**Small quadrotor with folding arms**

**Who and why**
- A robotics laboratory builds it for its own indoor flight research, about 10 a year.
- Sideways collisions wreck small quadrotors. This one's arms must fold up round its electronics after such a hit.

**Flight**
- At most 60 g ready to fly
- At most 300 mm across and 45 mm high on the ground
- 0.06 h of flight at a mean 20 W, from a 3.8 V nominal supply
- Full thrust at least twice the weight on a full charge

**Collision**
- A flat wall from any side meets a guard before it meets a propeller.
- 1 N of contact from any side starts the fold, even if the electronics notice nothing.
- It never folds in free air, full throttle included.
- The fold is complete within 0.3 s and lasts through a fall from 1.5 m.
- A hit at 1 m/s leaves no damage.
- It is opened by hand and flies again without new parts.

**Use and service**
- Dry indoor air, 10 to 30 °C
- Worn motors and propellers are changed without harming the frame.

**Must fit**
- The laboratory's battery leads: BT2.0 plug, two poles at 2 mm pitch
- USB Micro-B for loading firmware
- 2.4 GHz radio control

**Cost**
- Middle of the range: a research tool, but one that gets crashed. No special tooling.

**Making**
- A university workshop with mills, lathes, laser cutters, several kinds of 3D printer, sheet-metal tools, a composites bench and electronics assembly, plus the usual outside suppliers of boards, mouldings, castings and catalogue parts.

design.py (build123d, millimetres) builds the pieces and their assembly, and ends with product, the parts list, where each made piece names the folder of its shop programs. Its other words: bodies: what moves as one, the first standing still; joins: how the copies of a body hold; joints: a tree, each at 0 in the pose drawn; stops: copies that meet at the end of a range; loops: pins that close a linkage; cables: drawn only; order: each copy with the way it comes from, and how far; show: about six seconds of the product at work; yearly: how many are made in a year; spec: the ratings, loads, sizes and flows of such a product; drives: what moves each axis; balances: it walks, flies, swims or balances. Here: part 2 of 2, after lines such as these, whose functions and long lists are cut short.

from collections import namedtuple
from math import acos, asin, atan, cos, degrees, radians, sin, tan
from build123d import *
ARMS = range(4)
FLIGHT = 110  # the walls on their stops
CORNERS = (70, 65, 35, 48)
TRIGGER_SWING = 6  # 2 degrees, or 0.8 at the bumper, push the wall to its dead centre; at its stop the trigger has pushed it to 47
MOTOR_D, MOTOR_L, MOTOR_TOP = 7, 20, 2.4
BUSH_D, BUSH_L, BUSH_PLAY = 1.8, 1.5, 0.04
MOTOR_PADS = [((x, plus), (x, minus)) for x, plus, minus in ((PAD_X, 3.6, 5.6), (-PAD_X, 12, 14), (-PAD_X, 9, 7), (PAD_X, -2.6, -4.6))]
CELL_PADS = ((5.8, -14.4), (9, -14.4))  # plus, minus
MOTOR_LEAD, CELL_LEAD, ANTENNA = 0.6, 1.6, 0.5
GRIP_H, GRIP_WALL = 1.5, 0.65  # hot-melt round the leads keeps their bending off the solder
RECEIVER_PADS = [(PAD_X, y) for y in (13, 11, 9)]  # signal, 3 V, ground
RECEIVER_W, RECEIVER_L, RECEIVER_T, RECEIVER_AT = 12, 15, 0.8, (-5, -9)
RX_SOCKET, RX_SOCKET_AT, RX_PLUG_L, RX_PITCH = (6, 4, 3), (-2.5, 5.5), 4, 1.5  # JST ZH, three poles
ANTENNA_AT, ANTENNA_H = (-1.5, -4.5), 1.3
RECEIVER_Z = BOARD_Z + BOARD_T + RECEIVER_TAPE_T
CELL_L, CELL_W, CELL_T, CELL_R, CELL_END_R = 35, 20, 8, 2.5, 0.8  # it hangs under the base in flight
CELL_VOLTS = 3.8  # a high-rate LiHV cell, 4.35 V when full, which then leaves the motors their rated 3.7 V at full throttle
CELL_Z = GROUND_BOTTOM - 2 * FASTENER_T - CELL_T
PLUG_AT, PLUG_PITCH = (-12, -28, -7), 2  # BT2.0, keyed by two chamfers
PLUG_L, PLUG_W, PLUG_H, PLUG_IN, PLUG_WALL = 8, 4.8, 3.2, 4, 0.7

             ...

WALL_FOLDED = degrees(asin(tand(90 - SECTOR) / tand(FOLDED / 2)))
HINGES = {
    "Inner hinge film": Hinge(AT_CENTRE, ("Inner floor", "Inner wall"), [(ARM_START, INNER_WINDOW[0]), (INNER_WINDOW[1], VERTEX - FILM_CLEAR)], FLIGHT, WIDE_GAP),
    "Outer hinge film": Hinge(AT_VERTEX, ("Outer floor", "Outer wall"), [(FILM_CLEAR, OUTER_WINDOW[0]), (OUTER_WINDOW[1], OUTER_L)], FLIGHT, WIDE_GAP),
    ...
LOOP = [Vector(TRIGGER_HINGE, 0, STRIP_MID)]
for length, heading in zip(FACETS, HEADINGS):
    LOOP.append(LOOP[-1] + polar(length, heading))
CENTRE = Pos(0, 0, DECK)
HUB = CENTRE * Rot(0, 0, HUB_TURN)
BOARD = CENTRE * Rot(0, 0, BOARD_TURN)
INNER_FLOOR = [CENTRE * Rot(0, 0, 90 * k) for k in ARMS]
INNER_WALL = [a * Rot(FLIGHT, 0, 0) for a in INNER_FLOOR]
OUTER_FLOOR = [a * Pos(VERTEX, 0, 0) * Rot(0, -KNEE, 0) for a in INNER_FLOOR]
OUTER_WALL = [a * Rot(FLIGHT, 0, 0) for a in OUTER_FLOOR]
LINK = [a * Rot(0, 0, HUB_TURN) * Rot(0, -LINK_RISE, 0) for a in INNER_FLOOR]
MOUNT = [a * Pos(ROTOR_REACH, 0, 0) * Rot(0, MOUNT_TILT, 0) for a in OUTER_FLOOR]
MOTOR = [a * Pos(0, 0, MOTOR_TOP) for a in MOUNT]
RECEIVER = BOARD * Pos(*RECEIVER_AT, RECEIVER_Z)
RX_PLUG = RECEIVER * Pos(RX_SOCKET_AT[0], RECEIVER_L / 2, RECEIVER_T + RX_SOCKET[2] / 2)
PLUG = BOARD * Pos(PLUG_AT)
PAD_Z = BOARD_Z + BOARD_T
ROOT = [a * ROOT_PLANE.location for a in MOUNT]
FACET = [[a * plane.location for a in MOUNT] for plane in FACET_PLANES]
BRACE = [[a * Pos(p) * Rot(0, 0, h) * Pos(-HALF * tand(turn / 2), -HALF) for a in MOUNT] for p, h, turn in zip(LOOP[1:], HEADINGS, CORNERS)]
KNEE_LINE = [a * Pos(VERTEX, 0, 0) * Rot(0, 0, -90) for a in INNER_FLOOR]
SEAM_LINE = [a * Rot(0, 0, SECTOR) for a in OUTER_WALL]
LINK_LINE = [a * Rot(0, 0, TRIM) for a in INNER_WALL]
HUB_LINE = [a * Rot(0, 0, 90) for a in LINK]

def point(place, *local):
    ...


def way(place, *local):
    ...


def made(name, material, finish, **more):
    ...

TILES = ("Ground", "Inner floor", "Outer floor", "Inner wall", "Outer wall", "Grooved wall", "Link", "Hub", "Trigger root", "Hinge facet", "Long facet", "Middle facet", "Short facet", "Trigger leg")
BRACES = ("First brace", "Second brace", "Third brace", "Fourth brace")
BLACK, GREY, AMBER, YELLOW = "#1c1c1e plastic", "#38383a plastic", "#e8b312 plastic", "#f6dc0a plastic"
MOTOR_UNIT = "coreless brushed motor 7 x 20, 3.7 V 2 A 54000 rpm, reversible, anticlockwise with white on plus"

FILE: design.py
CELL_UNIT = f"lithium polymer cell LiHV {CELL_VOLTS} V 400 mAh 75C, 35 milliohm at most with its 12 A protection circuit and thermistor"
RECEIVER_UNIT = "radio receiver module 2.4 GHz 3 V 0.1 W, serial output, with its plug"
PLUG_UNIT = "connector pair BT2.0, 2 poles, 9 A, 15 A for 10 s"
FASTENER = "self-adhesive hook-and-loop tape, 16 wide"
HOT_MELT = {"bought": "hot-melt adhesive", "finish": "clear", "material": "TPE"}

pieces = {}
for tile in TILES:
    pieces |= made(f"{tile} skin", "phenolic laminate", BLACK) | made(f"{tile} bond", "PET", GREY)
for name in (*HINGES, "Trigger core", "Film tab"):
    pieces |= made(name, "PET", AMBER, flexible=True)
for name in BRACES:
    pieces |= made(name, "resin", "#8fb5a2 plastic")
for name in ("Controller tape", "Receiver tape"):
    pieces |= made(name, "foam", "black foam")
pieces |= made("Arm bond", "PET", GREY) | made("Trigger stiffener", "PET", "clear", flexible=True)
pieces |= made("Joint stop", "resin", BLACK) | made("Motor mount", "resin", BLACK) | made("Support", "resin", "clear")
pieces |= made("Coupler pin", "stainless steel 303", "stainless steel") | made("Controller", "FR4", "black plastic")
pieces |= {
    "Clip": {"bought": "DIN6799 1.5"},
    "Motor can": {"bought": MOTOR_UNIT, "finish": "chrome", "material": "steel", "grams": 1.4},
    "Motor magnet": {"bought": MOTOR_UNIT, "finish": "nickel", "material": "steel", "grams": 1.4},
    "Motor bush": {"bought": MOTOR_UNIT, "finish": "bronze", "material": "bronze", "grams": 0.02},
    "Motor brush cap": {"bought": MOTOR_UNIT, "finish": "#c8c6c0 plastic", "material": "PA6", "grams": 0.1},
    "Motor rotor": {"bought": MOTOR_UNIT, "finish": "copper", "material": "copper", "grams": 0.8},
    "Propeller CCW": {"bought": "two-blade propeller 46 mm, anticlockwise, for a 1 mm shaft", "finish": YELLOW, "material": "PP", "grams": 0.4},
    "Propeller CW": {"bought": "two-blade propeller 46 mm, clockwise, for a 1 mm shaft", "finish": YELLOW, "material": "PP", "grams": 0.4},
    "Receiver": {"bought": RECEIVER_UNIT, "finish": "#34507c plastic", "material": "FR4", "grams": 1.1},
    "Receiver plug": {"bought": RECEIVER_UNIT, "finish": "#f1ead6 plastic", "material": "PA6", "grams": 0.1},
    "Motor bead": HOT_MELT | {"grams": 0.02},
    "Motor lead grip": HOT_MELT | {"grams": 0.01},
    "Cell lead grip": HOT_MELT | {"grams": 0.02},
    "Hook pad": {"bought": FASTENER, "finish": "black plastic", "material": "PA6", "grams": 0.1},
    "Loop pad": {"bought": FASTENER, "finish": "black plastic", "material": "PA6", "grams": 0.2},
    # The thermistor is read by the cell's own protection board, so only two leads leave it
    "Cell": {"bought": CELL_UNIT, "finish": "#1240a8 plastic", "grams": 10.5},
    "Cell plug": {"bought": PLUG_UNIT, "finish": "white plastic", "material": "PA6", "grams": 0.2},
    "Lead socket": {"bought": PLUG_UNIT, "finish": "white plastic", "material": "PA6", "grams": 0.3},
}


def stack(tile, i=0, bonds=2):
    """The copies of one tile, from its underside up."""
    return [f"{tile} skin-{2 * i + 1}", *[f"{tile} bond-{bonds * i + j + 1}" for j in range(bonds)], f"{tile} skin-{2 * i + 2}"]


def glued(*chain):
    return [[a, b, "glue"] for a, b in zip(chain, chain[1:])]


def put(names, place, direction, travel=12):
    return [{"put": [name], "from": way(place, *direction), "travel": travel} for name in names]


def poured(names):
    return [{"put": [name], "in_place": "poured"} for name in names]


def hinge_line(line, film):
    spans = HINGES[film.rpartition("-")[0]].spans
    start, end = spans[0][0], spans[-1][1]
    return {"at": point(line, (start + end) / 2, 0, 0), "axis": way(line, 1, 0, 0), "flexes": film}


def via(body, place, at, heading):
    return [body, point(place, *at), way(place, *heading)]


UP, DOWN = (0, 0, 1), (0, 0, -1)
FOLD = WALL_FOLDED - FLIGHT
THRUST = 1.05  # newtons, the most that all four rotors give, on a full cell
ground, hub = stack("Ground", bonds=1), stack("Hub")
bodies = {"frame": [], "hub": hub}
hooks, grips = ["Hook pad-1", "Hook pad-2"], [*(f"Motor lead grip-{k + 1}" for k in ARMS), "Cell lead grip-1"]
joins = glued("Coupler pin-1", *ground, "Support-1", "Controller tape-1", "Controller-1", "Receiver tape-1", "Receiver-1")
joins += glued(hooks[0], ground[0], hooks[1]) + glued("Loop pad-1", "Cell-1") + glued(*hub) + [["Clip-1", "Coupler pin-1", "snap"]]
joins += [[grip, "Controller-1", "glue"] for grip in grips]
joints = [{"name": "coupler", "type": "hinge", "on": "frame", "moves": "hub", "at": point(HUB, 0, 0, 0), "axis": UP}]
loops, stops, drives = [], [], []
laying_up = put(ground, CENTRE, UP) + put(["Coupler pin-1"], CENTRE, DOWN) + put(hub[:2], CENTRE, UP)
fitting_out, propellers = [], []

for k in ARMS:
    n = k + 1
    floor1, floor2, wall4, link = (stack(tile, k) for tile in ("Inner floor", "Outer floor", "Inner wall", "Link"))
    wall3 = [f"{name}-{n}" for name in ("Outer wall skin", "Outer wall bond", "Grooved wall bond", "Grooved wall skin")]
    inner_film, outer_film, knee_film, wall_film, link_film, hub_film = (f"{name}-{n}" for name in HINGES)
    root, first = stack("Trigger root", k, bonds=3), stack("Hinge facet", k, bonds=3)
    facets = [stack(tile, k) for tile in ("Long facet", "Middle facet", "Short facet", "Trigger leg")]
    core, stiffener, braces = f"Trigger core-{n}", f"Trigger stiffener-{n}", [f"{name}-{n}" for name in BRACES]
    mount, stop, tab, can, rotor = (f"{name}-{n}" for name in ("Motor mount", "Joint stop", "Film tab", "Motor can", "Motor rotor"))
    stator = [can, f"Motor magnet-{n}", f"Motor bush-{2 * k + 1}", f"Motor bush-{2 * k + 2}", f"Motor brush cap-{n}"]
    beads = [f"Motor bead-{2 * k + 1}", f"Motor bead-{2 * k + 2}"]
    prop = f"Propeller {'CW' if k % 2 else 'CCW'}-{k // 2 + 1}"

    inner_wall, outer_floor, outer_wall, coupler_link, trigger, spinner = (f"{name} of the arm {n}" for name in ("inner wall", "outer floor", "outer wall", "coupler link", "trigger", "rotor"))
    bodies |= {
        inner_wall: [*wall4, inner_film, tab],
        outer_floor: [*floor2, knee_film, mount, *root, *stator, *beads],
        outer_wall: [*wall3, outer_film, wall_film],
        coupler_link: [*link, link_film, hub_film],
        trigger: [core, stiffener, *first, *sum(facets, []), *braces],
        spinner: [rotor, prop],
    }

    joins += glued(ground[2], f"Arm bond-{n}", *floor1, stop) + glued(*floor2, mount, beads[0], can, beads[1], mount) + glued(*wall3) + glued(tab, *wall4) + glued(*link)
    # The wall film's second leaf is bonded in the inner wall too, and the hub film's in the hub: these stand under loops
    for film, *tiles in ((inner_film, floor1, wall4), (outer_film, floor2, wall3), (knee_film, floor1, floor2), (link_film, wall4, link), (wall_film, wall3), (hub_film, link)):
        joins += [[film, bond, "glue"] for tile in tiles for bond in tile[1:3]]
    joins += glued(*first[:2], stiffener, first[2], core, *first[3:]) + glued(root[1], root[0], mount, root[2], core, *root[3:], mount)
    for tile in facets:
        joins += glued(*tile[:2], core, *tile[2:])
    for corner, before, after in zip(braces, [first, *facets], facets):
        joins += glued(before[-1], corner, after[-1])
    joins += [[can, mount, "press"], [prop, rotor, "press"]]

    # Thrust holds the walls on their stops, 20 degrees past the dead centre, and so do the films, which are creased to that pose.
    # A trigger moves first: with 0.3 N on the bumper its tip pushes the wall ahead of it, to 90, 65 and 47 degrees at 2, 4 and 6 of its own, and it springs back.
    # From about 80 degrees on, thrust overcomes the films and takes the wall off the tip, so the fold is an axis of its own and no follower.
    # Thrust also keeps the frame folded; there is no latch.
    fold = {"name": "fold", "range": [FOLD, 0], "holds_by": "load"} if k == 0 else {"name": f"inner wall {n}"}
    joints += [
        {**fold, "type": "hinge", "on": "frame", "moves": inner_wall, **hinge_line(INNER_FLOOR[k], inner_film)},
        {"name": f"knee {n}", "type": "hinge", "on": "frame", "moves": outer_floor, **hinge_line(KNEE_LINE[k], knee_film)},
        {"name": f"outer wall {n}", "type": "hinge", "on": outer_floor, "moves": outer_wall, **hinge_line(OUTER_FLOOR[k], outer_film)},
        {"name": f"link {n}", "type": "hinge", "on": inner_wall, "moves": coupler_link, **hinge_line(LINK_LINE[k], link_film)},
        {"name": f"trigger {n}", "type": "hinge", "on": outer_floor, "moves": trigger, "at": point(MOUNT[k], LOOP[0]), "axis": way(MOUNT[k], *DOWN),
         "range": [0, TRIGGER_SWING], "flexes": core},
        {"name": f"rotor {n}", "type": "hinge", "on": outer_floor, "moves": spinner, "at": point(MOTOR[k], 0, 0, -BUSH_L / 2), "axis": way(MOTOR[k], *(DOWN if k % 2 else UP))},
    ]
    loops += [{"between": [outer_wall, inner_wall], **hinge_line(SEAM_LINE[k], wall_film)}, {"between": [coupler_link, "hub"], **hinge_line(HUB_LINE[k], hub_film)}]
    stops += [{"joint": "fold", "at": 0, "between": [wall4[3], stop]}, {"joint": "fold", "at": FOLD, "between": [floor2[3], stop]}]
    stops += [{"joint": f"trigger {n}", "at": TRIGGER_SWING, "between": [facets[-1][3], mount]}]
    drives += [{"joint": f"rotor {n}", "by": [can, rotor], "rated": 0.0008, "peak": 0.003, "speed": 54000 * 6, "brake": False}]

    laying_up += put([f"Arm bond-{n}", *floor1[:2], inner_film, knee_film], INNER_FLOOR[k], UP) + put(floor1[2:], INNER_FLOOR[k], (0, -1, 1))
    laying_up += put(floor2[1::-1], OUTER_FLOOR[k], DOWN) + put([outer_film], OUTER_FLOOR[k], UP) + put(floor2[2:], OUTER_FLOOR[k], (0, -1, 1))
    laying_up += put(wall4[1::-1], INNER_WALL[k], DOWN) + put(wall3[1::-1], OUTER_WALL[k], DOWN) + put([wall_film], SEAM_LINE[k], (1, 0, 0))
    laying_up += put(link[:2], LINK[k], UP) + put([link_film], LINK[k], UP) + put(wall4[2:], INNER_WALL[k], (0, 1, 1)) + put(wall3[2:], OUTER_WALL[k], (0, 1, 1)) + put([tab], INNER_WALL[k], DOWN)
    laying_up += put([hub_film], HUB, UP) + put(link[2:], LINK[k], UP)

    strip = put([core], MOUNT[k], UP) + put([root[2], first[2], stiffener, root[1], first[1], root[0], first[0]], ROOT[k], DOWN) + put(root[3:] + first[3:], ROOT[k], UP)
    for tile, place in zip(facets, FACET[1:]):
        strip += put(tile[1::-1], place[k], DOWN) + put(tile[2:], place[k], UP)
    bracing = [step for corner, place, turn in zip(braces, BRACE, CORNERS) for step in put([corner], place[k], (-tand(turn / 2), -1, 0), 4)]
    strip += bracing[:-1] + put([mount], MOUNT[k], DOWN)
    slid_on = {"put": [f"@arm tip {n}"], "path": [way(OUTER_FLOOR[k], 0, -1, 0), [30 * v for v in way(OUTER_FLOOR[k], 1, 0, 0)]]}
    fitting_out += [*put([stop], INNER_FLOOR[k], (0, -1, 2.5)), {"group": f"arm tip {n}", "steps": strip}, slid_on]
    # The last brace is glued while the tip rests in the wall's groove: its bond line sets the tip, by up to 1 mm either way
    fitting_out += bracing[-1:]
    fitting_out += [{"put": [*stator, rotor], "from": way(MOUNT[k], *DOWN), "travel": 25}, *poured(beads)]
    propellers += put([prop], MOTOR[k], UP)

order = laying_up + put(hub[2:], CENTRE, UP) + put(["Clip-1"], CENTRE, (-1, 0, 0), 3) + fitting_out
# The leads are soldered to the controller before it is stuck down
order += put(["Support-1", "Controller tape-1", "Controller-1", "Receiver tape-1"], CENTRE, UP, 20) + [{"put": ["Receiver-1", "Receiver plug-1"], "from": UP, "travel": 20}]
order += poured(grips) + [{"put": [*hooks, "Loop pad-1"], "from": DOWN, "travel": 20}] + put(["Cell-1"], CENTRE, DOWN, 20)
order += [{"put": ["Cell plug-1", "Lead socket-1"], "from": DOWN, "travel": 20}] + propellers

# Rails:
#   VBAT  3.8 V, 4.1 A in hover, 8 A at full throttle on a full cell: cell, red and black leads (AWG 22), plug pair (which switches it), controller J1, 8 A fuse F1.
#         Cell, plug, leads and fuse have 0.055 ohm. With the rotors blocked, the cell's protection cuts off at 12 A, within their short-time ratings.
#   +3V0  3 V, 0.1 A, which holds while the cell sags to 3.1 V: 0.5 A fuse F2 and regulator U3, for the processor U1, the inertial sensor U2 and the receiver
# Motors 1 to 4, 2 A each and 4.6 A stalled: 5 A transistors Q1 to Q4 with 2 A diodes D1 to D4, pads J2 to J5, a white and a black lead each.
#   Motors 1 and 3 have white on plus and turn anticlockwise; motors 2 and 4 have black on plus and turn clockwise.
# Receiver: pads J6, a yellow, a red and a black lead. Disarming by radio, or losing the signal, turns Q1 to Q4 off.
# After a blow that U2 senses, the rotors run on for 1 s, to fold the frame and keep it folded in its fall, and are then turned off
# The USB socket J7 carries data only: the cell is unplugged and charged off the robot. Bridging JP1 starts the boot loader, in which Q1 to Q4 stay off.
# The TVS array U4, right behind J7 and under the receiver, clamps both data lines to ground
# There is no brake, encoder, fold sensor or stop button.
CELL_MID = CELL_Z + CELL_T / 2
cables = []
for k in ARMS:
    arm = f"outer floor of the arm {k + 1}"
    plus, minus = MOTOR_PADS[k]
    for side, colour, (x, y) in zip((1, -1), ("white", "black"), (minus, plus) if k % 2 else (plus, minus)):
        apart, out = side * MOTOR_LEAD * 0.6, 1 if x > 0 else -1
        cables.append({"d": MOTOR_LEAD, "finish": f"{colour} plastic", "through": [
            via(arm, MOTOR[k], (2 * apart, 0, -MOTOR_L), DOWN),
            via(arm, MOTOR[k], (apart - 1, 4.5, -MOTOR_L - 3.4), (-1, 2, 0)),
            via(arm, MOTOR[k], (-20, 16 + apart, -MOTOR_L + 1), (-3, 1, 1)),
            via("frame", INNER_FLOOR[k], (36, 20 + apart, 12), (-3, -1, 3)),
            via("frame", BOARD, (x + 4 * out, y, PAD_Z + GRIP_H + 4), (-out, 0, 0)),
            via("frame", BOARD, (x, y, PAD_Z + GRIP_H), DOWN),
            via("frame", BOARD, (x, y, PAD_Z), DOWN)]})
for side, colour, (x, y) in zip((1, -1), ("red", "black"), CELL_PADS):
    pole = side * PLUG_PITCH / 2
    cables.append({"d": CELL_LEAD, "finish": f"{colour} plastic", "through": [
        via("frame", BOARD, (-CELL_L / 2, -5 - pole, CELL_MID), (-1, 0, 0)),
        via("frame", BOARD, (-25 + pole, -16, CELL_MID), (0, -1, 0)),
        via("frame", PLUG, (PLUG_IN - PLUG_L, pole, 0), (1, 0, 0))]})
    cables.append({"d": CELL_LEAD, "finish": f"{colour} plastic", "through": [
        via("frame", PLUG, (PLUG_L, pole, 0), (1, 0, 0)),
        via("frame", BOARD, (9 - pole, -34, 3), (0, 0, 1)),
        via("frame", BOARD, (x, y - 6, PAD_Z + GRIP_H + 6), (0, 1, 0)),
        via("frame", BOARD, (x, y, PAD_Z + GRIP_H), DOWN),
        via("frame", BOARD, (x, y, PAD_Z), DOWN)]})
for pole, colour, (x, y) in zip((-RX_PITCH, 0, RX_PITCH), ("yellow", "red", "black"), RECEIVER_PADS):
    cables.append({"d": MOTOR_LEAD, "finish": f"{colour} plastic", "through": [
        via("frame", RX_PLUG, (pole, RX_PLUG_L, 0), (0, 1, 0)),
        via("frame", BOARD, (0, y + 2, PAD_Z + 8), (1, 0, 0)),
        via("frame", BOARD, (x, y, PAD_Z), DOWN)]})
cables.append({"d": ANTENNA, "finish": "black plastic", "through": [
    via("frame", RECEIVER, (ANTENNA_AT[0] + 1.5, ANTENNA_AT[1], RECEIVER_T + ANTENNA_H - ANTENNA), (1, 0, 0)),
    via("frame", BOARD, (24, -16, RECEIVER_Z + 3), (1, 0, 0)),
    via("frame", BOARD, (52, -6, RECEIVER_Z + 2), (2, 1, 0))]})


def flying(turns, seconds, **more):
    moves = {f"rotor {k + 1}": 360 * turns for k in ARMS} | {name.replace("_", " "): value for name, value in more.items()}
    return {"move": moves, "seconds": seconds, "steady": True}


product = {
    "name": "Quadrotor with origami protective arms",
    "yearly": 10,
    "pieces": pieces,
    "bodies": bodies,
    "joins": joins,
    "joints": joints,
    "loops": loops,
    "stops": stops,
    "drives": drives,
    "balances": True,
    "cables": cables,
    "order": order,
    "show": [flying(3, 1.2), flying(5, 0.8, trigger_1=TRIGGER_SWING, fold=-68), flying(6, 0.4, trigger_1=0, fold=-84), flying(7, 0.4, fold=-96), flying(9, 0.8, fold=FOLD),
             flying(10, 0.8), {"move": {"fold": -92}, "seconds": 0.9}, {"move": {"fold": 0}, "seconds": 0.7}],
    "spec": {"grams": 51.3, "volts": CELL_VOLTS, "watts": 20, "run_hours": 0.06,
             "loads": [{"on": f"Motor mount-{k + 1}", "newtons": THRUST / len(ARMS), "way": UP, "at": point(MOUNT[k], 0, 0, 0)} for k in ARMS]},
}
